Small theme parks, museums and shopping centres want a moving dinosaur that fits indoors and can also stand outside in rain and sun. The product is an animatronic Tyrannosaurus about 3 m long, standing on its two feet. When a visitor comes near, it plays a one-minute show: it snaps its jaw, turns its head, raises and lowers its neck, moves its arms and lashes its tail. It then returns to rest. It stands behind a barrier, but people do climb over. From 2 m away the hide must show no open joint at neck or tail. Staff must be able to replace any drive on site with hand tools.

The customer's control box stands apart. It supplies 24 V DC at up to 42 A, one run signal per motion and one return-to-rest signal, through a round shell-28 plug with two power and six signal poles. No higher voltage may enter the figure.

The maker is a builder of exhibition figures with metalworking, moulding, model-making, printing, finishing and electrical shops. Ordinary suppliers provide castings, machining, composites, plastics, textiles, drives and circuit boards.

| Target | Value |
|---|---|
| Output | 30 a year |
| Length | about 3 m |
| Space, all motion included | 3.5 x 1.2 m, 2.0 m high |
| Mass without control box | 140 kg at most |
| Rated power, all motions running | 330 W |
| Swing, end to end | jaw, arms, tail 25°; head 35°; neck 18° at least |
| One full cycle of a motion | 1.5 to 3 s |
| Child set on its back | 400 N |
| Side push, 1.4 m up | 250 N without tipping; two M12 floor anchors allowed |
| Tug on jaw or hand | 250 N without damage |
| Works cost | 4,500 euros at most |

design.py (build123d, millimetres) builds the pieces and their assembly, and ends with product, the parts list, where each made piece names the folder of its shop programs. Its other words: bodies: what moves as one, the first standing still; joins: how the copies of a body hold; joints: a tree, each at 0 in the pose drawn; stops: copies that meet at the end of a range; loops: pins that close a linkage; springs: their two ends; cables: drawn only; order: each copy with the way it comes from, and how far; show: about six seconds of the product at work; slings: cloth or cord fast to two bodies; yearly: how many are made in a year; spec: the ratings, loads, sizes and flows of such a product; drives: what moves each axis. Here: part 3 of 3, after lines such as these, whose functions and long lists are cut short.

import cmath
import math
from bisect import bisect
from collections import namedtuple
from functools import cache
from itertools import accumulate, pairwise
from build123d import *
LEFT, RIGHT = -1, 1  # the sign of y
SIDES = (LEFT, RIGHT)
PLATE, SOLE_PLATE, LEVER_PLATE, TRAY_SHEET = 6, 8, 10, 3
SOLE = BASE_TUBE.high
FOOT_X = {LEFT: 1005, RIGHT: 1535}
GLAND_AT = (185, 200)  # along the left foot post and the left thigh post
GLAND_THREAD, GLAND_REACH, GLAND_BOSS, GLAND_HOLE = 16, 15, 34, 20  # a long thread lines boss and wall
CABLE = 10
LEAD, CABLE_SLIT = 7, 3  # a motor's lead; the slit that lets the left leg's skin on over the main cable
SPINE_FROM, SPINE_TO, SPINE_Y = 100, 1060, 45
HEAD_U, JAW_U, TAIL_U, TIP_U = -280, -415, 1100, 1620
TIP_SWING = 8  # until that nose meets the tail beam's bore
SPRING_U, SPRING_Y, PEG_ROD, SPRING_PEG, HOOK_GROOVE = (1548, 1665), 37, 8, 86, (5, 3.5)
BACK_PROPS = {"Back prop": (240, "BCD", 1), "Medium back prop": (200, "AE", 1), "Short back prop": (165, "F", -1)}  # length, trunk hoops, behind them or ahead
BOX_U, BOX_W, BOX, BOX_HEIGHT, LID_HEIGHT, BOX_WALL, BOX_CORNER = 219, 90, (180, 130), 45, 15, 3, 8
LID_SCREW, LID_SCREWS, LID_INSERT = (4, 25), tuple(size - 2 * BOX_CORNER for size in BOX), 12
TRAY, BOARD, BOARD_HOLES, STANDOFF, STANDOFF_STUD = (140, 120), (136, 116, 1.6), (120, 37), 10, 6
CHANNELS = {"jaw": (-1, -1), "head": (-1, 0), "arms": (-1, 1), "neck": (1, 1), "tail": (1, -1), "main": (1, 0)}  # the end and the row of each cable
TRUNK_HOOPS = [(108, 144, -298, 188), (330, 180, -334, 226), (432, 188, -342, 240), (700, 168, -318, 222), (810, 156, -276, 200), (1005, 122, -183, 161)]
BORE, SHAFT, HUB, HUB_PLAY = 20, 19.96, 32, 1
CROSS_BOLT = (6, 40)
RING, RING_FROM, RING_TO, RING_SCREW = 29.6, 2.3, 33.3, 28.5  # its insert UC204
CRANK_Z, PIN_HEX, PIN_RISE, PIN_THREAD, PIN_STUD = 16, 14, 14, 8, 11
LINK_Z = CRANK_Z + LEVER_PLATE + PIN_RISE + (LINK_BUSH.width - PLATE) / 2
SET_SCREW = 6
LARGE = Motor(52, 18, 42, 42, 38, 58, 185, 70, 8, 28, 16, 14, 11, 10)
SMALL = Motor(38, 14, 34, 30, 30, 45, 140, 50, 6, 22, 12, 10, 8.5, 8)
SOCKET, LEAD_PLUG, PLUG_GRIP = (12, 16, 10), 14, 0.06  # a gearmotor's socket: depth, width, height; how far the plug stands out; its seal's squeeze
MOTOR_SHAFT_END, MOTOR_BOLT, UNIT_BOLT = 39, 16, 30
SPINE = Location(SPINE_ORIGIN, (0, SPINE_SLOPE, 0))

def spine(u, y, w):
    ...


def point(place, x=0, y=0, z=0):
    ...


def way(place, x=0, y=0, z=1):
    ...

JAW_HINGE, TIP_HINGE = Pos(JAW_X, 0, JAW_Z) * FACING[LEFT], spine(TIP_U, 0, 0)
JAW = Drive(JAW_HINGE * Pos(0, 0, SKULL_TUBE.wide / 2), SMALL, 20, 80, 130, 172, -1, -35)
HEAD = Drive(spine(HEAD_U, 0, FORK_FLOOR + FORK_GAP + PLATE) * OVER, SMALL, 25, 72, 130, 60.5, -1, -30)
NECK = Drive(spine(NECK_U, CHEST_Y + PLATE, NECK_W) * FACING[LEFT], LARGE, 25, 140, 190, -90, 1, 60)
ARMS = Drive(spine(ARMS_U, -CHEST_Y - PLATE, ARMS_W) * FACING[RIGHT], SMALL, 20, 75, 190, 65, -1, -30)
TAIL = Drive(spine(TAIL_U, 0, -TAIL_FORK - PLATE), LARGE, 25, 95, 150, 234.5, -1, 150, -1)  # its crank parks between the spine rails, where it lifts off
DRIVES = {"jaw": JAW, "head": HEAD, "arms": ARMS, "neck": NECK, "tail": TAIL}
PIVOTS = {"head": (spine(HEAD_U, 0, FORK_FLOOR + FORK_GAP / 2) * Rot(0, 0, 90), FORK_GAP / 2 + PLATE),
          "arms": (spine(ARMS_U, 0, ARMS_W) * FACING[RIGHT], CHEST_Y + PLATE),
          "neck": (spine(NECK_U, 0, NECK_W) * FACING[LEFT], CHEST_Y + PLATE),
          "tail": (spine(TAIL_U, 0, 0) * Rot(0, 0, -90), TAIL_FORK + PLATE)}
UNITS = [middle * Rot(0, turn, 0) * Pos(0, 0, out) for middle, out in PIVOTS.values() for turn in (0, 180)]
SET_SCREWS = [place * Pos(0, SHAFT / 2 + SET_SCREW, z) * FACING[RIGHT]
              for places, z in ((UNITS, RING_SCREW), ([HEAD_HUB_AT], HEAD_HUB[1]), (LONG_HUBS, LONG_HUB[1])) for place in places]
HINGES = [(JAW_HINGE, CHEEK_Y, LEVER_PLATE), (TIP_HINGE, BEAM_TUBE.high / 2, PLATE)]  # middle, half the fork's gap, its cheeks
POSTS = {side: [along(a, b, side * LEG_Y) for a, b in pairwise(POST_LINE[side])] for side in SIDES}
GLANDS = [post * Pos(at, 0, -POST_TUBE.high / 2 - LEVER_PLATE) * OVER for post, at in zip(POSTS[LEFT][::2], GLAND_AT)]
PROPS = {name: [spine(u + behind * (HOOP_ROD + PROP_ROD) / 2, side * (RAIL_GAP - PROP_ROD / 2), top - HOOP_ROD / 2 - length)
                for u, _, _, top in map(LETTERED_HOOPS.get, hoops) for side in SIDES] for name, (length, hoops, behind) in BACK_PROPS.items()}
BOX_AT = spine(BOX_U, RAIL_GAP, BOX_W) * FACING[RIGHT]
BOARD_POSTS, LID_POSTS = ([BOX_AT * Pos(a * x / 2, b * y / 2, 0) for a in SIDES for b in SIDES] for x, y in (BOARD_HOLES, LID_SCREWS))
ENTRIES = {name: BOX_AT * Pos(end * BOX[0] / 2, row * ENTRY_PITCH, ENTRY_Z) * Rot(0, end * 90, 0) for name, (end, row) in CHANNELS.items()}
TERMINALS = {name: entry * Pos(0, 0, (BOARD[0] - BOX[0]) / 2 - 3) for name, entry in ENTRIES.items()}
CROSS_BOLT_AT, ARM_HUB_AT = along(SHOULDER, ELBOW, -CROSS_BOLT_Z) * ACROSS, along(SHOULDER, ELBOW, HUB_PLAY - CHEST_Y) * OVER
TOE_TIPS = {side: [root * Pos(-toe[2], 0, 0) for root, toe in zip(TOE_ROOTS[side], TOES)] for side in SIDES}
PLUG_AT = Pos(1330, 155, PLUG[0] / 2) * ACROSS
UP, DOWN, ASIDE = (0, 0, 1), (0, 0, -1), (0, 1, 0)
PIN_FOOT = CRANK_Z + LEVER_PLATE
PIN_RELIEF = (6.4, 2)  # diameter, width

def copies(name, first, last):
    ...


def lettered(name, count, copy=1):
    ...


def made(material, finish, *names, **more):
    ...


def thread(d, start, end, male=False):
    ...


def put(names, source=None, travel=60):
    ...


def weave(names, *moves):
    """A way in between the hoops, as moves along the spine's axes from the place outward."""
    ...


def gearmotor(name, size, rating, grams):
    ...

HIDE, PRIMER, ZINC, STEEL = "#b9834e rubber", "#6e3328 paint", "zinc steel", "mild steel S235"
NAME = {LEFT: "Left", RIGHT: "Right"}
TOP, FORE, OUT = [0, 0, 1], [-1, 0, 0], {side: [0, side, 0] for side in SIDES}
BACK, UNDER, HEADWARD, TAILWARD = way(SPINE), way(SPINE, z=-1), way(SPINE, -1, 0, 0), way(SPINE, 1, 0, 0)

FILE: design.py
# An axis: the body that carries its motor, its swing each way, and the copies of its drive.
Train = namedtuple("Train", "on swing motor shaft bolts crank nut link lever")
TRAINS = {
    "jaw": Train("head", 14, "Small gearmotor-1", "Small gearmotor shaft-1", copies("Bolt M6", 1, 3), "Short crank-1", "Lock nut M8-1", "Short link-1", "Jaw cheek-1"),
    "head": Train("neck", 20, "Small gearmotor-2", "Small gearmotor shaft-2", copies("Bolt M6", 4, 6), "Head crank-1", "Lock nut M8-2", "Short link-2", "Head lever-1"),
    "arms": Train("frame", 15, "Small gearmotor-3", "Small gearmotor shaft-3", copies("Bolt M6", 7, 9), "Arm crank-1", "Lock nut M8-3", "Long link-1", "Arm lever-1"),
    "neck": Train("frame", 10, "Large gearmotor-1", "Large gearmotor shaft-1", copies("Bolt M8", 1, 3), "Neck crank-1", "Lock nut M10-1", "Long link-2", "Neck lever-1"),
    "tail": Train("frame", 15, "Large gearmotor-2", "Large gearmotor shaft-2", copies("Bolt M8", 4, 6), "Tail crank-1", "Lock nut M10-2", "Tail link-1", "Tail lever-1")}
RATING = {SMALL: (4, 16, 30), LARGE: (15, 80, 25)}  # at the gearmotor's shaft: rated and stalled N m, rpm


def pair(name, axis):
    """An axis's two pins, bushes, balls or clips: at the crank, and at the lever."""
    first = 2 * list(DRIVES).index(axis) + 1
    return copies(name, first, first + 1)


def on_pin(axis, end):
    return [pair(name, axis)[end] for name in ("Link pin", "Link ball", "Link clip")]


def unit_numbers(axis):
    first = 2 * list(PIVOTS).index(axis) + 1
    return first, first + 1


def set_screws(axis):
    """Those of an axis's two bearings and of its hub; the arms' hub has a cross bolt."""
    return [*unit_numbers(axis), *{"head": [9], "arms": [], "neck": [10], "tail": [11]}[axis]]


def on_shaft(axis):
    return [*copies("Bearing inner ring", *unit_numbers(axis)), *(f"Set screw-{k}" for k in set_screws(axis)), *on_pin(axis, 1)]


def hinge(name, on, place, **more):
    return {"name": name, "type": "hinge", "on": on, "moves": name, "at": point(place), "axis": way(place), **more}


def axis_joints(axis, **more):
    train, drive = TRAINS[axis], DRIVES[axis]
    return [hinge(axis, train.on, PIVOTS[axis][0] if axis in PIVOTS else JAW_HINGE, range=[-train.swing, train.swing], **more),
            hinge(f"{axis} crank", train.on, drive.crank), hinge(f"{axis} link", f"{axis} crank", drive.link)]


def axis_drive(axis):
    """Ratings at mid swing, where the crank has the least advantage."""
    drive = DRIVES[axis]
    (rated, peak, rpm), ratio = RATING[drive.size], drive.arm / drive.throw
    return {"joint": axis, "by": [TRAINS[axis].motor, TRAINS[axis].shaft], "rated": round(0.9 * rated * ratio), "peak": round(0.9 * peak * ratio), "speed": round(6 * rpm / ratio)}


def fit_bearings(axis):
    steps = []
    for k in unit_numbers(axis):
        out = way(UNITS[k - 1])
        steps += [put(copies("Bearing bolt", 2 * k - 1, 2 * k), way(UNITS[k - 1], z=-1), UNIT_BOLT + 1),
                  put([f"Bearing housing-{k}", f"Bearing inner ring-{k}"], out, 26), put(copies("Bearing nut", 2 * k - 1, 2 * k), out, 15)]
    return steps


def lock_shaft(axis):
    return [put(f"Set screw-{k}", way(SET_SCREWS[k - 1]), 10) for k in set_screws(axis)]


def fit_pin(axis, end):
    """Link pins are screwed in on the bench."""
    return put(pair("Link pin", axis)[end], way(DRIVES[axis].base), PIN_STUD + 1)


def fit_motor(axis):
    train, out = TRAINS[axis], way(DRIVES[axis].base)
    return [put([train.motor, train.shaft], way(DRIVES[axis].base, z=-1), MOTOR_SHAFT_END + 1), put(train.bolts, out, 22),
            put(f"@{axis} crank", out, 24), put(train.nut, out, 15)]


def fit_jaw_motor():
    """Its motor comes in under the right end of the skull's hoop."""
    motor, *rest = fit_motor("jaw")
    return [{**put(motor["put"]), "path": [[0, motor["travel"], 0], [0, 0, -60], [0, 120, 0]]}, *rest]


def fit_tail_motor():
    """Its motor comes up between the hoops, and its crank in under the right spine rail."""
    motor, bolts, crank, nut = fit_motor("tail")
    return [{**weave(motor["put"], (0, 0, -26), (-8, 0, 0), (0, 0, -14), (-277, 0, 0), (0, 73, 0), (0, 0, -280)),
             "turn": {"at": point(TAIL.motor), "axis": BACK, "angle": 10}}, bolts,
            weave(crank["put"], (0, 0, 24), (-70, 0, 0), (0, 0, -16), (0, 220, 0)), nut]


def bench_linkage(axis):
    ends = zip(pair("Link bush", axis), pair("Link ball", axis))
    return [{"group": f"{axis} crank", "steps": [put(TRAINS[axis].crank), fit_pin(axis, 0)]},
            {"group": f"{axis} link", "steps": [put(TRAINS[axis].link), *(put(list(bearing), way(DRIVES[axis].base, z=-1), 10) for bearing in ends)]}]


def fit_link(axis, lengthwise=0):
    base = DRIVES[axis].base
    way_in = {"path": [way(base, z=13), way(DRIVES[axis].link, lengthwise, 0, 0)]} if lengthwise else {"from": way(base), "travel": 13}
    return [{**put(f"@{axis} link"), **way_in}, put(pair("Link clip", axis), way(base, -1, 0, 0), 14)]


def fit_hinge_bushes(k):
    return [put(f"Hinge bush-{2 * k + 1}", way(HINGES[k][0]), 16), put(f"Hinge bush-{2 * k + 2}", way(HINGES[k][0], z=-1), 16)]


def into_box(name):
    return [["frame", point(place), way(place, z=-1)] for place in (ENTRIES[name] * Pos(0, 0, 25), TERMINALS[name])]


def lead(axis, *route):
    """From a gearmotor's socket to the board's terminal, by places and directions along the spine."""
    socket = DRIVES[axis].socket * Pos(LEAD_PLUG, 0, 0)
    return {"d": LEAD, "finish": "black rubber", "through": [[TRAINS[axis].on, point(socket), way(socket, 1, 0, 0)], *route, *into_box(axis)]}


def via(at, ahead, body="frame"):
    return [body, point(spine(*at)), way(SPINE, *ahead)]


def in_post(k, at):
    return ["frame", point(POSTS[LEFT][k], at, 0, 14), way(POSTS[LEFT][k], 1, 0, 0)]


def joined(kind, first, *others):
    return [[first, other, kind] for other in others]


SPINE_RAILS, TRUNK_HOOP_COPIES = copies("Spine rail", 1, 2), lettered("Trunk hoop", 6)
NECK_SKINS, FLANKS = ([f"{NAME[side]} {part}-1" for side in SIDES] for part in ("neck skin", "flank"))

product = {
    "name": "Animatronic Tyrannosaurus, 3 m",
    "yearly": 30,
    "pieces": {
        **made(STEEL, "#2b2d31 paint", "Base rail", "Base end", "Base cross member", "Foot plate"),
        **made(STEEL, PRIMER, *(f"{NAME[side]} {part} post" for side in SIDES for part in ("foot", "shin", "thigh")),
               "Hip beam", "Spine rail", "Hip gusset", "Cross tube", "Fork post", "Left chest plate", "Right chest plate", "Lower pelvis plate",
               "Upper pelvis plate", "Board tray", *TRUNK_HOOP_COPIES, "Back stringer", "Belly stringer", *BACK_PROPS, "Neck beam", "Lower neck plate",
               "Upper neck plate", "Neck hoop", "Skull beam", "Skull plate", "Skull hoop", *lettered("Snout hoop", 2), "Snout beam", "Jaw sleeve", "Jaw frame",
               "Arm block", "Arm tube", "Tail beam", "Tail lug", *lettered("Tail hoop", 3), "Tail stringer", "Tip beam", "Tip sleeve",
               *lettered("Tip hoop", 3), "Tip socket", "Spring peg", "Head hub", "Arm hub", "Long hub", *lettered("Toe rod", 3)),
        **{name: made(STEEL if finish == PRIMER else "steel C45", finish, name, threads=[thread(PIN_THREAD, (reach, 0, LEVER_PLATE), (reach, 0, 0))])[name] for name, finish, reach in (
            ("Jaw cheek", PRIMER, JAW.arm), ("Head lever", PRIMER, HEAD.arm), ("Arm lever", PRIMER, ARMS.arm), ("Neck lever", PRIMER, NECK.arm),
            ("Tail lever", PRIMER, TAIL.arm), ("Short crank", ZINC, JAW.throw), ("Head crank", ZINC, HEAD.throw), ("Neck crank", ZINC, NECK.throw),
            ("Arm crank", ZINC, ARMS.throw), ("Tail crank", ZINC, TAIL.throw))},
        **made(STEEL, PRIMER, "Gland boss", threads=[thread(GLAND_THREAD, (0, 0, LEVER_PLATE), (0, 0, 0))]),
        **made(STEEL, ZINC, "Short link", "Long link", "Tail link"),
        **made("steel C45", ZINC, "Head shaft", "Arm shaft", "Main shaft"),
        **made("stainless steel 303", "stainless steel", "Jaw pin", "Tail pin"),
        **made("steel C45", ZINC, "Link pin", threads=[thread(PIN_THREAD, (0, 0, PIN_FOOT - PIN_RELIEF[1]), (0, 0, PIN_FOOT - PIN_STUD), True)]),
        **made("stainless steel 304", "stainless steel", "Tail spring"),
        **made("FR4", "green", "Fuse board"),
        **made("foam", HIDE, "Head skin", "Jaw skin", "Neck pad", "Hatch", "Tail hatch", "Left hatch", "Belly", "Tail root skin", "Tail skin", "Tail tip skin", *(
            f"{NAME[side]} {part}" for side in SIDES for part in ("flank", "leg outer skin", "leg inner skin", "toes", "arm outer skin", "arm inner skin"))),
        **made("rubber CR", HIDE, *NECK_SKINS),
        **made("foam", "#9c1f2b rubber", "Palate", "Tongue"),
        **made("resin", "#d9d6d0 plastic", "Toe claw", "Hand claw"),
        **made("resin", "#dcb070 plastic", "Eye"),
        **gearmotor("Small gearmotor", SMALL, "wiper-type worm gear motor 24 V DC 30 W, 4 N m at 30 rpm, at most 40 rpm unloaded, self-locking, with parking switch, IP53", (1050, 70)),
        **gearmotor("Large gearmotor", LARGE, "wiper-type worm gear motor 24 V DC 120 W, 52:1, 15 N m at 25 rpm, self-locking, with parking switch, IP53", (2880, 120)),
        "Bearing housing": {"bought": "flange bearing unit UCFL204, sealed", "material": "cast iron", "finish": "#2f5a8c paint", "grams": 370},
        "Bearing inner ring": {"bought": "flange bearing unit UCFL204, sealed", "material": "bearing steel 100Cr6", "finish": "steel", "grams": 90,
                               "threads": [thread(SET_SCREW, (0, RING / 2, RING_SCREW), (0, BORE / 2, RING_SCREW))]},
        **{name: {"bought": "spherical plain bearing GE10C, stainless, 10 x 19 x 9, PTFE lined, maintenance-free", "material": "stainless steel 420",
                  "finish": "stainless steel", "grams": grams} for name, grams in (("Link bush", 4), ("Link ball", 7))},
        "Hinge bush": {"bought": "oil-filled sintered bronze flange bush 12 x 16 x 16, flange 22", "material": "sintered bronze", "finish": "bronze", "grams": 12},
        "Bearing bolt": {"bought": f"ISO4017 M10x{UNIT_BOLT}"},
        "Bearing nut": {"bought": "ISO7040 M10"},
        "Set screw": {"bought": "ISO4026 M6x6"},
        "Arm washer": {"bought": "large washer ISO 7093, 8.4 x 24 x 2", "material": "steel", "finish": ZINC, "grams": 6},
        "Arm bolt": {"bought": f"ISO4017 M8x{MOTOR_BOLT}"},
        "Bolt M6": {"bought": f"ISO4017 M6x{MOTOR_BOLT}"},
        "Bolt M8": {"bought": f"ISO4017 M8x{MOTOR_BOLT + 4}"},
        "Cross bolt": {"bought": f"ISO4017 M{CROSS_BOLT[0]}x{CROSS_BOLT[1]}"},
        "Lock nut M6": {"bought": "ISO7040 M6"},
        "Lock nut M8": {"bought": "ISO7040 M8"},
        "Lock nut M10": {"bought": "ISO7040 M10"},
        "Link clip": {"bought": "DIN6799 8"},
        "Hinge clip": {"bought": "DIN6799 9"},

        "Tip rod": {"bought": "pultruded fibreglass rod 8 x 445", "material": "fibreglass", "finish": "white plastic", "grams": 44},
        "Standoff": {"bought": "hexagon spacer M3 x 10, male and female", "material": "brass", "finish": "brass", "grams": 2,
                     "threads": [thread(3, (0, 0, 0), (0, 0, -STANDOFF_STUD), True), thread(3, (0, 0, STANDOFF), (0, 0, STANDOFF - 7))]},
        "Board screw": {"bought": "ISO7045 M3x6"},
        "Board box": {"bought": "junction box 180 x 130 x 60, IP66, with six entries M16 x 1.5", "material": "PC", "finish": "light grey plastic", "grams": 190,
                      "threads": [*(thread(LID_SCREW[0], *(point(BOX_AT.inverse() * post, z=BOX_HEIGHT - z) for z in (0, LID_INSERT))) for post in LID_POSTS),
                                  *(thread(GLAND_THREAD, *(point(BOX_AT.inverse() * entry, z=-z) for z in (0, BOX_WALL))) for entry in ENTRIES.values())]},
        "Box lid": {"bought": "lid with gasket for junction box 180 x 130, IP66", "material": "PC", "finish": "light grey plastic", "grams": 115},
        "Lid screw": {"bought": f"ISO7045 M{LID_SCREW[0]}x{LID_SCREW[1]}"},
        "Box gland": {"bought": f"GLAND M{GLAND_THREAD}"},
        "Cable gland": {"bought": "cable gland M16 x 1.5, long thread, for cable of 5 to 10", "material": "PA6", "finish": "black plastic", "grams": 7,
                        "threads": [thread(GLAND_THREAD, (0, 0, 0), (0, 0, -GLAND_REACH), True)]},
        "Lead plug": {"bought": "sealed keyed plug, 4 poles, 30 A", "material": "PA6", "finish": "black plastic", "grams": 6},
        "Plug": {"bought": "round keyed plug, shell 28, 2 poles of 50 A and 6 signal poles, IP67, with locking nut", "material": "PA6", "finish": "black plastic", "grams": 70}},
    "bodies": {
        "frame": ["Base rail-1"],  # it stands by itself; on site two M12 anchors through the cross member hold it against wind and visitors
        "neck": ["Neck beam-1", "Long hub-1", "Neck lever-1", "Main shaft-1", *on_shaft("neck"), "Lower neck plate-1", "Fork post-1", "Upper neck plate-1",
                 "Neck hoop-1", *copies("Bearing housing", 1, 2), *copies("Bearing bolt", 1, 4), *copies("Bearing nut", 1, 4),
                 TRAINS["head"].motor, "Lead plug-2", *TRAINS["head"].bolts, *copies("Neck pad", 1, 2), *NECK_SKINS],
        "head": ["Skull beam-1", "Head hub-1", "Head lever-1", "Head shaft-1", *on_shaft("head"), "Skull plate-1", "Skull hoop-1", *lettered("Snout hoop", 2), "Snout beam-1",
                 "Jaw sleeve-1", *copies("Hinge bush", 1, 2), TRAINS["jaw"].motor, "Lead plug-1", *TRAINS["jaw"].bolts, "Head skin-1", "Palate-1", *copies("Eye", 1, 2)],
        "jaw": [*copies("Jaw cheek", 1, 2), "Jaw frame-1", "Jaw pin-1", *copies("Hinge clip", 1, 2), *on_pin("jaw", 1), "Jaw skin-1", "Tongue-1"],
        "arms": ["Arm shaft-1", "Arm hub-1", "Cross bolt-1", "Lock nut M6-1", "Arm lever-1", *on_shaft("arms"), *(f"Arm {part}-{k}" for part in ("block", "tube", "washer", "bolt") for k in (1, 2)),
                 *(f"{NAME[side]} arm {half} skin-1" for side in SIDES for half in ("outer", "inner")), *copies("Hand claw", 1, 4)],
        "tail": ["Tail beam-1", "Long hub-2", "Tail lever-1", "Main shaft-2", *on_shaft("tail"), *copies("Tail lug", 1, 2), *lettered("Tail hoop", 3),
                 "Tail stringer-1", "Spring peg-1", *copies("Tail spring", 1, 2), "Tail pin-1", *copies("Hinge clip", 3, 4), "Tail skin-1"],
        "tail tip": ["Tip beam-1", "Tip sleeve-1", *copies("Hinge bush", 3, 4), *lettered("Tip hoop", 3), "Spring peg-2", "Tip socket-1", "Tip rod-1", "Tail tip skin-1"],
        **{f"{axis} crank": [train.shaft, train.crank, train.nut, *on_pin(axis, 0)] for axis, train in TRAINS.items()},
        **{f"{axis} link": [train.link, *pair("Link bush", axis)] for axis, train in TRAINS.items()}},
    # Welds are MAG; the skin is glued with contact adhesive.
    # Each hoop is also welded shut at its own two ends, which the list leaves out
    # Link pins, set screws and the bolts of motors and arms go in with medium threadlocker; all nuts are self-locking.
    "joins": [
        *(join for k, side in enumerate(SIDES, 1) for join in [
            *joined("weld", f"Base rail-{k}", "Base end-1", "Base end-2", "Base cross member-1", f"Foot plate-{k}"),
            *joined("weld", f"{NAME[side]} foot post-1", f"Foot plate-{k}", f"{NAME[side]} shin post-1"),
            *joined("weld", f"{NAME[side]} thigh post-1", f"{NAME[side]} shin post-1", "Hip beam-1"),
            *joined("weld", f"Spine rail-{k}", "Hip beam-1", f"Hip gusset-{k}", *copies("Cross tube", 1, 3), f"{NAME[side]} chest plate-1", *TRUNK_HOOP_COPIES),
            [f"Hip gusset-{k}", "Hip beam-1", "weld"], [f"Arm block-{k}", f"Arm tube-{k}", "weld"], [f"Jaw cheek-{k}", "Jaw frame-1", "weld"],
            *joined("glue", f"{NAME[side]} flank-1", *TRUNK_HOOP_COPIES, "Belly-1", "Tail root skin-1", f"{NAME[side]} neck skin-1", f"{NAME[side]} leg outer skin-1"),
            *(join for name, (_, hoops, _) in BACK_PROPS.items() for n, letter in enumerate(hoops)
              for join in joined("weld", f"{name}-{2 * n + k}", f"Spine rail-{k}", f"Trunk hoop {letter}-1")),
            *joined("glue", f"{NAME[side]} leg outer skin-1", f"{NAME[side]} shin post-1", f"{NAME[side]} leg inner skin-1", f"{NAME[side]} toes-1"),
            *joined("glue", f"{NAME[side]} toes-1", f"{NAME[side]} leg inner skin-1", *copies("Toe claw", 3 * k - 2, 3 * k)),
            *(join for rod, claw in zip(lettered("Toe rod", 3, k), copies("Toe claw", 3 * k - 2, 3 * k))
              for join in [[f"Foot plate-{k}", rod, "weld"], *joined("glue", rod, f"{NAME[side]} toes-1", claw)]),  # epoxy in the claws
            *joined("glue", f"{NAME[side]} arm outer skin-1", f"Arm block-{k}", f"{NAME[side]} arm inner skin-1", *copies("Hand claw", 2 * k - 1, 2 * k))]),
        *joined("weld", "Lower pelvis plate-1", "Cross tube-3", "Fork post-2"), ["Fork post-2", "Spine rail-2", "weld"], ["Upper pelvis plate-1", "Cross tube-2", "weld"],
        ["Board tray-1", "Spine rail-2", "weld"], ["Gland boss-1", "Left foot post-1", "weld"], ["Gland boss-2", "Left thigh post-1", "weld"],
        *joined("weld", "Back stringer-1", *TRUNK_HOOP_COPIES), *joined("weld", "Belly stringer-1", *TRUNK_HOOP_COPIES),
        *joined("weld", "Long hub-1", "Neck beam-1", "Neck lever-1"), *joined("weld", "Lower neck plate-1", "Neck beam-1", "Fork post-1"),
        *joined("weld", "Upper neck plate-1", "Fork post-1", "Neck hoop-1"),
        *joined("weld", "Skull beam-1", "Head hub-1", "Jaw sleeve-1", "Skull plate-1", "Head lever-1"),
        *joined("weld", "Snout beam-1", "Skull plate-1", *lettered("Snout hoop", 2)), ["Skull plate-1", "Skull hoop-1", "weld"],
        ["Arm hub-1", "Arm lever-1", "weld"], *joined("weld", "Long hub-2", "Tail beam-1", "Tail lever-1"),
        *joined("weld", "Tail beam-1", *copies("Tail lug", 1, 2), "Spring peg-1", *lettered("Tail hoop", 3)), *joined("weld", "Tail stringer-1", *lettered("Tail hoop", 3)),
        *joined("weld", "Tip beam-1", "Tip sleeve-1", "Spring peg-2", "Tip socket-1", *lettered("Tip hoop", 3)),
        *joined("press", "Jaw sleeve-1", *copies("Hinge bush", 1, 2)), *joined("press", "Tip sleeve-1", *copies("Hinge bush", 3, 4)),
        ["Jaw cheek-1", "Jaw pin-1", "press"], ["Tail lug-1", "Tail pin-1", "press"],
        # Both rings of each link's bearings are set in retaining compound.
        *(join for axis, train in TRAINS.items() for join in joined("glue", train.link, *pair("Link bush", axis))),
        *([*on_pin(axis, end)[:2], "glue"] for axis in DRIVES for end in (0, 1)),
        *([train.motor, f"Lead plug-{k}", "press"] for k, train in enumerate(TRAINS.values(), 1)),  # pushed onto their seals, and latched
        ["Tip socket-1", "Tip rod-1", "glue"],  # epoxy
        [*FLANKS, "glue"], *joined("glue", "Head skin-1", "Palate-1", *copies("Eye", 1, 2)), *joined("glue", "Jaw skin-1", "Jaw frame-1", "Tongue-1"),
        # Nothing opens by hand. For service a seam is slit with a knife, and is glued and painted over again, as on any such hide.
        # The hatch lies over the board's box and the drives of neck and arms, the tail hatch over the tail's drive,
        # and the left hatch over the arms' motor and the bolts of the neck's.
        *joined("glue", "Right flank-1", "Hatch-1", "Tail hatch-1"), ["Left flank-1", "Left hatch-1", "glue"], *joined("glue", "Tail skin-1", "Tail root skin-1", "Tail tip skin-1"),
        [*NECK_SKINS, "glue"], *joined("glue", "Head skin-1", *NECK_SKINS), *joined("glue", "Neck hoop-1", *copies("Neck pad", 1, 2)),
        *joined("glue", "Head skin-1", "Skull hoop-1", *lettered("Snout hoop", 2)), *joined("glue", "Tail skin-1", *lettered("Tail hoop", 3)),
        *joined("glue", "Tail tip skin-1", *lettered("Tip hoop", 3))],
    "joints": [*(joint for axis in ("neck", "head", "jaw", "arms") for joint in axis_joints(axis)), *axis_joints("tail", flexes="Tail root skin-1"),
               hinge("tail tip", "tail", TIP_HINGE, range=[-TIP_SWING, TIP_SWING], flexes="Tail tip skin-1")],
    "slings": [[cloth, "frame", "head"] for cloth in NECK_SKINS],
    "loops": [{"between": [f"{axis} link", axis], "at": point(drive.pins[1], z=LINK_Z + PLATE / 2), "axis": way(drive.base)} for axis, drive in DRIVES.items()],
    "stops": [{"joint": "tail tip", "at": side * TIP_SWING, "between": ["Tip beam-1", "Tail beam-1"]} for side in SIDES],
    "springs": [{"copy": f"Tail spring-{k}", "from": ["tail", point(spine(SPRING_U[0] + PEG_ROD / 2, side * SPRING_Y, 0))],
                 "to": ["tail tip", point(spine(SPRING_U[1] - PEG_ROD / 2, side * SPRING_Y, 0))]} for k, side in enumerate(SIDES, 1)],
    # Each gearmotor turns its crank all round, and the linkage sets the range; it is listed at the joint that it rocks
    "drives": [axis_drive(axis) for axis in DRIVES],
    # One rail: 24 V DC from the 1000 W, 42 A supply of the control box, which stands apart.
    # That box holds a 32 A breaker for the main cable, the stop button that cuts this rail, the sequencer, and the ports for speaker and sensor.
    # A small motor takes 1.3 A, and 5.2 A stalled; a large one 5 A, and 27 A stalled. The sequencer starts them 0.2 s apart:
    #   14 A with all five running, 36 A while a large one starts or is held.
    # Main cable, 2 x 4 + 6 x 0.25 mm2, up inside the left leg: +24 V and 0 V to J1 (XT60, 60 A); five RUN lines and PARK to J12.
    # Leads, 2 x 1.5 + 2 x 0.25 mm2: the motor to a 32 A terminal, its parking contact to a keyed plug.
    #   Jaw J2, J7; head J3, J8; arms J4, J9: 2 A fuses that trip from 3.8 A. Neck J5, J10; tail J6, J11: 7.5 A fuses that trip from 13 A. All reset themselves.
    # Each RUN line pulls in a 30 A changeover relay, K1 to K5, which feeds its motor; let go, or without power, it shorts the motor and brakes it.
    # After a show the sequencer pulls PARK low for 3 s: each relay holds through its parking contact until the crank is home. Nothing runs uncommanded.
    # No encoders or fans. Cables are tied to the stays and props that they pass; ties and the cores inside the box aren't drawn
    "cables": [
        {"d": CABLE, "finish": "black rubber", "through": [
            ["frame", point(PLUG_AT), FORE], ["frame", [1210, 72, 6], FORE], ["frame", [1130, 70, 6], FORE], ["frame", [FOOT_X[LEFT], 50, SOLE + 12], FORE], ["frame", [870, 30, 6], FORE],
            ["frame", [620, 40, 6], FORE], ["frame", [545, -15, 12], [0, -1, 0.3]], ["frame", [582, -50, 92], [0.7, 0, 0.8]],
            ["frame", [700, -50, 192], [1, 0, 0.42]], ["frame", [945, -52, 258], [1, -0.1, 0.2]],
            ["frame", point(GLANDS[0], z=55), OUT[LEFT]], ["frame", point(GLANDS[0], z=-GLAND_REACH), OUT[LEFT]],
            in_post(0, GLAND_AT[0] + 32), in_post(1, 50), in_post(1, 375), in_post(2, 45), in_post(2, GLAND_AT[1] - 32),
            ["frame", point(GLANDS[1], z=-GLAND_REACH), OUT[RIGHT]], ["frame", point(GLANDS[1], z=25), OUT[RIGHT]],
            via((515, -100, -105), UP), via((505, -100, -25), UP), via((432, -75, 32), (-1, 0.7, 0.2)), via((385, -5, 70), (-0.3, 1, 0.5)), *into_box("main")]},
        lead("jaw", via((-350, 11, 88), (1, 0, 0.4), "head"), via((HEAD_U, 5, 116), (1, -0.3, 0), "neck"), via((-200, -44, 104), (1, -0.5, -0.2), "neck"),
             via((-130, -62, 90), (1, 0, -0.1), "neck"), via((10, -50, 100), (1, 0.6, 0.3))),
        lead("head", via((-30, 88, 74), (1, 0.4, -0.6), "neck"), via((35, 96, 52), (1, -0.3, 0.2))),
        lead("arms", via((250, -102, 5), UP), via((200, -80, 50), (-1, 0.5, 0)), via((108, -40, 53), (-1, 0.4, 0)), via((72, 14, 53), ASIDE)),
        lead("neck", via((335, 112, -40), (0.6, 0, 1)), via((372, 85, 35), (0, -1, 0.8))),
        lead("tail", via((810, 105, -70), (-0.2, 0, 1)), via((700, 95, 31), (-1, -0.2, 0.3)), via((439, 30, 120), (-1, 0, 0.1)))],
    "order": [
        # The skeleton is welded and painted.
        put("Base rail-1"), put("Base end-1", TOP, 90), put("Base end-2", TOP, 90), put("Base cross member-1", TOP, 90), put("Base rail-2", OUT[RIGHT]),
        put(copies("Foot plate", 1, 2), TOP),
        *(put(f"{NAME[side]} {part} post-1", OUT[side]) for side in SIDES for part in ("foot", "shin", "thigh")),
        *(put(copies(f"Toe rod {letter}", 1, 2), FORE) for letter in "ABC"),
        put(copies("Gland boss", 1, 2), OUT[RIGHT], 20), put("Hip beam-1", BACK, 90), put(SPINE_RAILS, BACK), put(copies("Hip gusset", 1, 2), BACK),
        *(put(f"Trunk hoop {letter}-1", HEADWARD, row[0] - SPINE_FROM + 10) for letter, row in zip("CBA", TRUNK_HOOPS[2::-1])),
        *(put(f"Trunk hoop {letter}-1", TAILWARD, SPINE_TO - row[0] + 10) for letter, row in zip("DEF", TRUNK_HOOPS[3:])),
        weave("Back stringer-1", (0, 0, -85), (900, 0, 0)), weave("Belly stringer-1", (0, 0, 45), (-900, 0, 0)),
        *(put(copies(name, 1, len(places)), BACK, BACK_PROPS[name][0] + 30) for name, places in PROPS.items()), put("Cross tube-1", UNDER), put("Cross tube-2", TAILWARD), put("Cross tube-3", TAILWARD, 300),
        put("Fork post-2", TAILWARD), put("Lower pelvis plate-1", TAILWARD, 300), put("Upper pelvis plate-1", TAILWARD),
        *(put(f"{NAME[side]} chest plate-1", HEADWARD, 220) for side in SIDES), put("Board tray-1", BACK, 250),
        *(group for axis in DRIVES for group in bench_linkage(axis)),
        # Each moving frame is welded, reamed and painted before its bushes, bearings and motor go in.
        {"group": "neck", "steps": [
            put("Neck beam-1"), put("Long hub-1", OUT[RIGHT], 90), put("Neck lever-1", OUT[RIGHT]), put("Lower neck plate-1", BACK), put("Fork post-1", BACK),
            put("Upper neck plate-1", BACK), put("Neck hoop-1", HEADWARD), fit_pin("neck", 1), *fit_bearings("head"), *fit_motor("head")]},
        {"group": "jaw", "steps": [put("Jaw frame-1"), put(copies("Jaw cheek", 1, 2), TOP), fit_pin("jaw", 1)]},
        {"group": "skull", "steps": [
            put("Skull beam-1"), put("Head hub-1", BACK), put("Head lever-1", BACK), put("Jaw sleeve-1", OUT[RIGHT]), put("Skull plate-1", OUT[LEFT]), put("Skull hoop-1", TOP, 140),
            put("Snout beam-1", OUT[RIGHT]), put("Snout hoop B-1", FORE, 190), put("Snout hoop A-1", FORE, 100), fit_pin("head", 1), *fit_hinge_bushes(0), *fit_jaw_motor(),
            put("@jaw", [-1, 0, -1], 80), put("Jaw pin-1", way(JAW_HINGE), 100), put(copies("Hinge clip", 1, 2), FORE, 16), *fit_link("jaw")]},
        {"group": "arm lever", "steps": [put("Arm hub-1"), put("Arm lever-1", OUT[LEFT]), fit_pin("arms", 1)]},
        *({"group": f"{NAME[side]} arm frame", "steps": [put(f"Arm block-{k}"), put(f"Arm tube-{k}", OUT[side])]} for k, side in enumerate(SIDES, 1)),
        {"group": "tail tip", "steps": [
            put("Tip beam-1"), put("Tip sleeve-1", BACK), put("Spring peg-2", OUT[LEFT]),
            *(put(hoop, TAILWARD, 230) for hoop in lettered("Tip hoop", 3)), put("Tip socket-1", TAILWARD), *fit_hinge_bushes(1),
            put("Tip rod-1", TAILWARD)]},
        {"group": "tail", "steps": [
            put("Tail beam-1"), put("Long hub-2", BACK, 90), put("Tail lever-1", UNDER), *(put(hoop, TAILWARD, 300) for hoop in lettered("Tail hoop", 3)),
            weave("Tail stringer-1", (0, 0, 5), (-300, 0, 0)), put("Tail lug-1", BACK), put("Tail lug-2", UNDER, 30), put("Spring peg-1", OUT[LEFT], 70), fit_pin("tail", 1),
            put("@tail tip", TAILWARD, 90), put("Tail pin-1", BACK, 70), put(copies("Hinge clip", 3, 4), HEADWARD, 16),
            *(put(f"Tail spring-{k}", OUT[side], 20) for k, side in enumerate(SIDES, 1))]},
        # Bearings, drives and the moving frames.
        *fit_bearings("arms"), *fit_bearings("neck"), *fit_bearings("tail"), *fit_motor("arms"), *fit_motor("neck"), *fit_tail_motor(),
        put("@arm lever", UNDER, 100), put("Arm shaft-1", OUT[LEFT], 330), *lock_shaft("arms"),
        put("Cross bolt-1", way(CROSS_BOLT_AT), 45), put("Lock nut M6-1", way(CROSS_BOLT_AT, z=-1), 9), *fit_link("arms"),
        put("@neck", BACK, 220), put("Main shaft-1", OUT[LEFT], 230), *lock_shaft("neck"), *fit_link("neck"),
        put("@skull", HEADWARD, 120), put("Head shaft-1", BACK, 140), *lock_shaft("head"), *fit_link("head"),
        put("@tail", TAILWARD, 130), put("Main shaft-2", BACK, 230), *lock_shaft("tail"), *fit_link("tail", 300),
        # Electrics; the spacers that hold the box to its tray are set in sealant.
        put("Board box-1", OUT[RIGHT], 200), *(weave(f"Box gland-{k}", (end * 36, 0, 0), (0, 200, 0)) for k, (end, _) in enumerate(CHANNELS.values(), 1)),
        put(copies("Standoff", 1, 4), OUT[RIGHT], 20), put("Fuse board-1", OUT[RIGHT], 20), put(copies("Board screw", 1, 4), OUT[RIGHT], 20),
        put(copies("Cable gland", 1, 2), OUT[RIGHT], 20), put("Plug-1", TOP),
        *(put(f"Lead plug-{k}", way(drive.socket, 1, 0, 0), SOCKET[0] + 2) for k, drive in enumerate(DRIVES.values(), 1)),
        put("Box lid-1", OUT[RIGHT], 30), put(copies("Lid screw", 1, 4), OUT[RIGHT], 30),
        # The skin, once the bare mechanism has run.
        put("Left flank-1", OUT[LEFT], 330), put("Right flank-1", OUT[RIGHT], 330), put("Belly-1", UNDER, 80), put(["Hatch-1", "Tail hatch-1"], OUT[RIGHT], 120), put("Left hatch-1", OUT[LEFT], 120),
        put("Neck pad-1", BACK, 150), put("Neck pad-2", UNDER, 150), *(put(f"{NAME[side]} neck skin-1", OUT[side], 200) for side in SIDES),
        put("Head skin-1", FORE, 500), put("Jaw skin-1", FORE, 400), put("Tongue-1", [-1, 0, 0.1], 300), put("Palate-1", [-1, 0, -0.2], 80),
        put("Tail root skin-1", TAILWARD, 1400), put("Tail skin-1", TAILWARD, 1200), put("Tail tip skin-1", TAILWARD, 750),
        *(step for k, side in enumerate(SIDES, 1) for step in [
            put(f"Eye-{k}", OUT[side]), put(f"{NAME[side]} leg inner skin-1", OUT[-side], 30), put(f"{NAME[side]} leg outer skin-1", OUT[side], 100),
            put(f"{NAME[side]} toes-1", [-0.3, 0, 1], 90), *(put(f"Toe claw-{3 * k - 2 + n}", way(tip, -1, 0, 0)) for n, tip in enumerate(TOE_TIPS[side])),
            {"group": f"{NAME[side]} arm", "steps": [put(f"@{NAME[side]} arm frame"), put(f"{NAME[side]} arm inner skin-1", OUT[-side])]},
            put(f"@{NAME[side]} arm", OUT[side]), put(f"Arm washer-{k}", OUT[side]), put(f"Arm bolt-{k}", OUT[side]),
            put(f"{NAME[side]} arm outer skin-1", OUT[side]), put(copies("Hand claw", 2 * k - 1, 2 * k), [0, 0, -1], 20)])],
    "show": [
        {"move": {"head": 20, "jaw": -14, "neck": 10, "arms": -15, "tail": 15, "tail tip": 2.5}, "seconds": 1},
        {"move": {"head": 0, "jaw": 14, "neck": -10, "arms": 15, "tail": -15, "tail tip": -2.5}, "seconds": 1.4},
        {"move": {"head": -20, "jaw": -14, "neck": 10, "arms": -15, "tail": 15, "tail tip": 2.5}, "seconds": 1.4},
        {"move": {"head": -10, "jaw": 14, "neck": -10, "arms": 15, "tail": -15, "tail tip": -2.5}, "seconds": 1.4},
        {"move": {"head": 0, "jaw": 0, "neck": 0, "arms": 0, "tail": 0, "tail tip": 0}, "seconds": 1}],
    "spec": {"size": [3010, None, 1700], "grams": 106000, "volts": 24, "watts": 330,
             "loads": [{"on": f"Trunk hoop {letter}-1", "newtons": 400, "way": list(DOWN), "at": point(spine(u, 0, top))}  # a child put on its back
                       for letter, (u, _, _, top) in zip("CD", TRUNK_HOOPS[2:])]}}
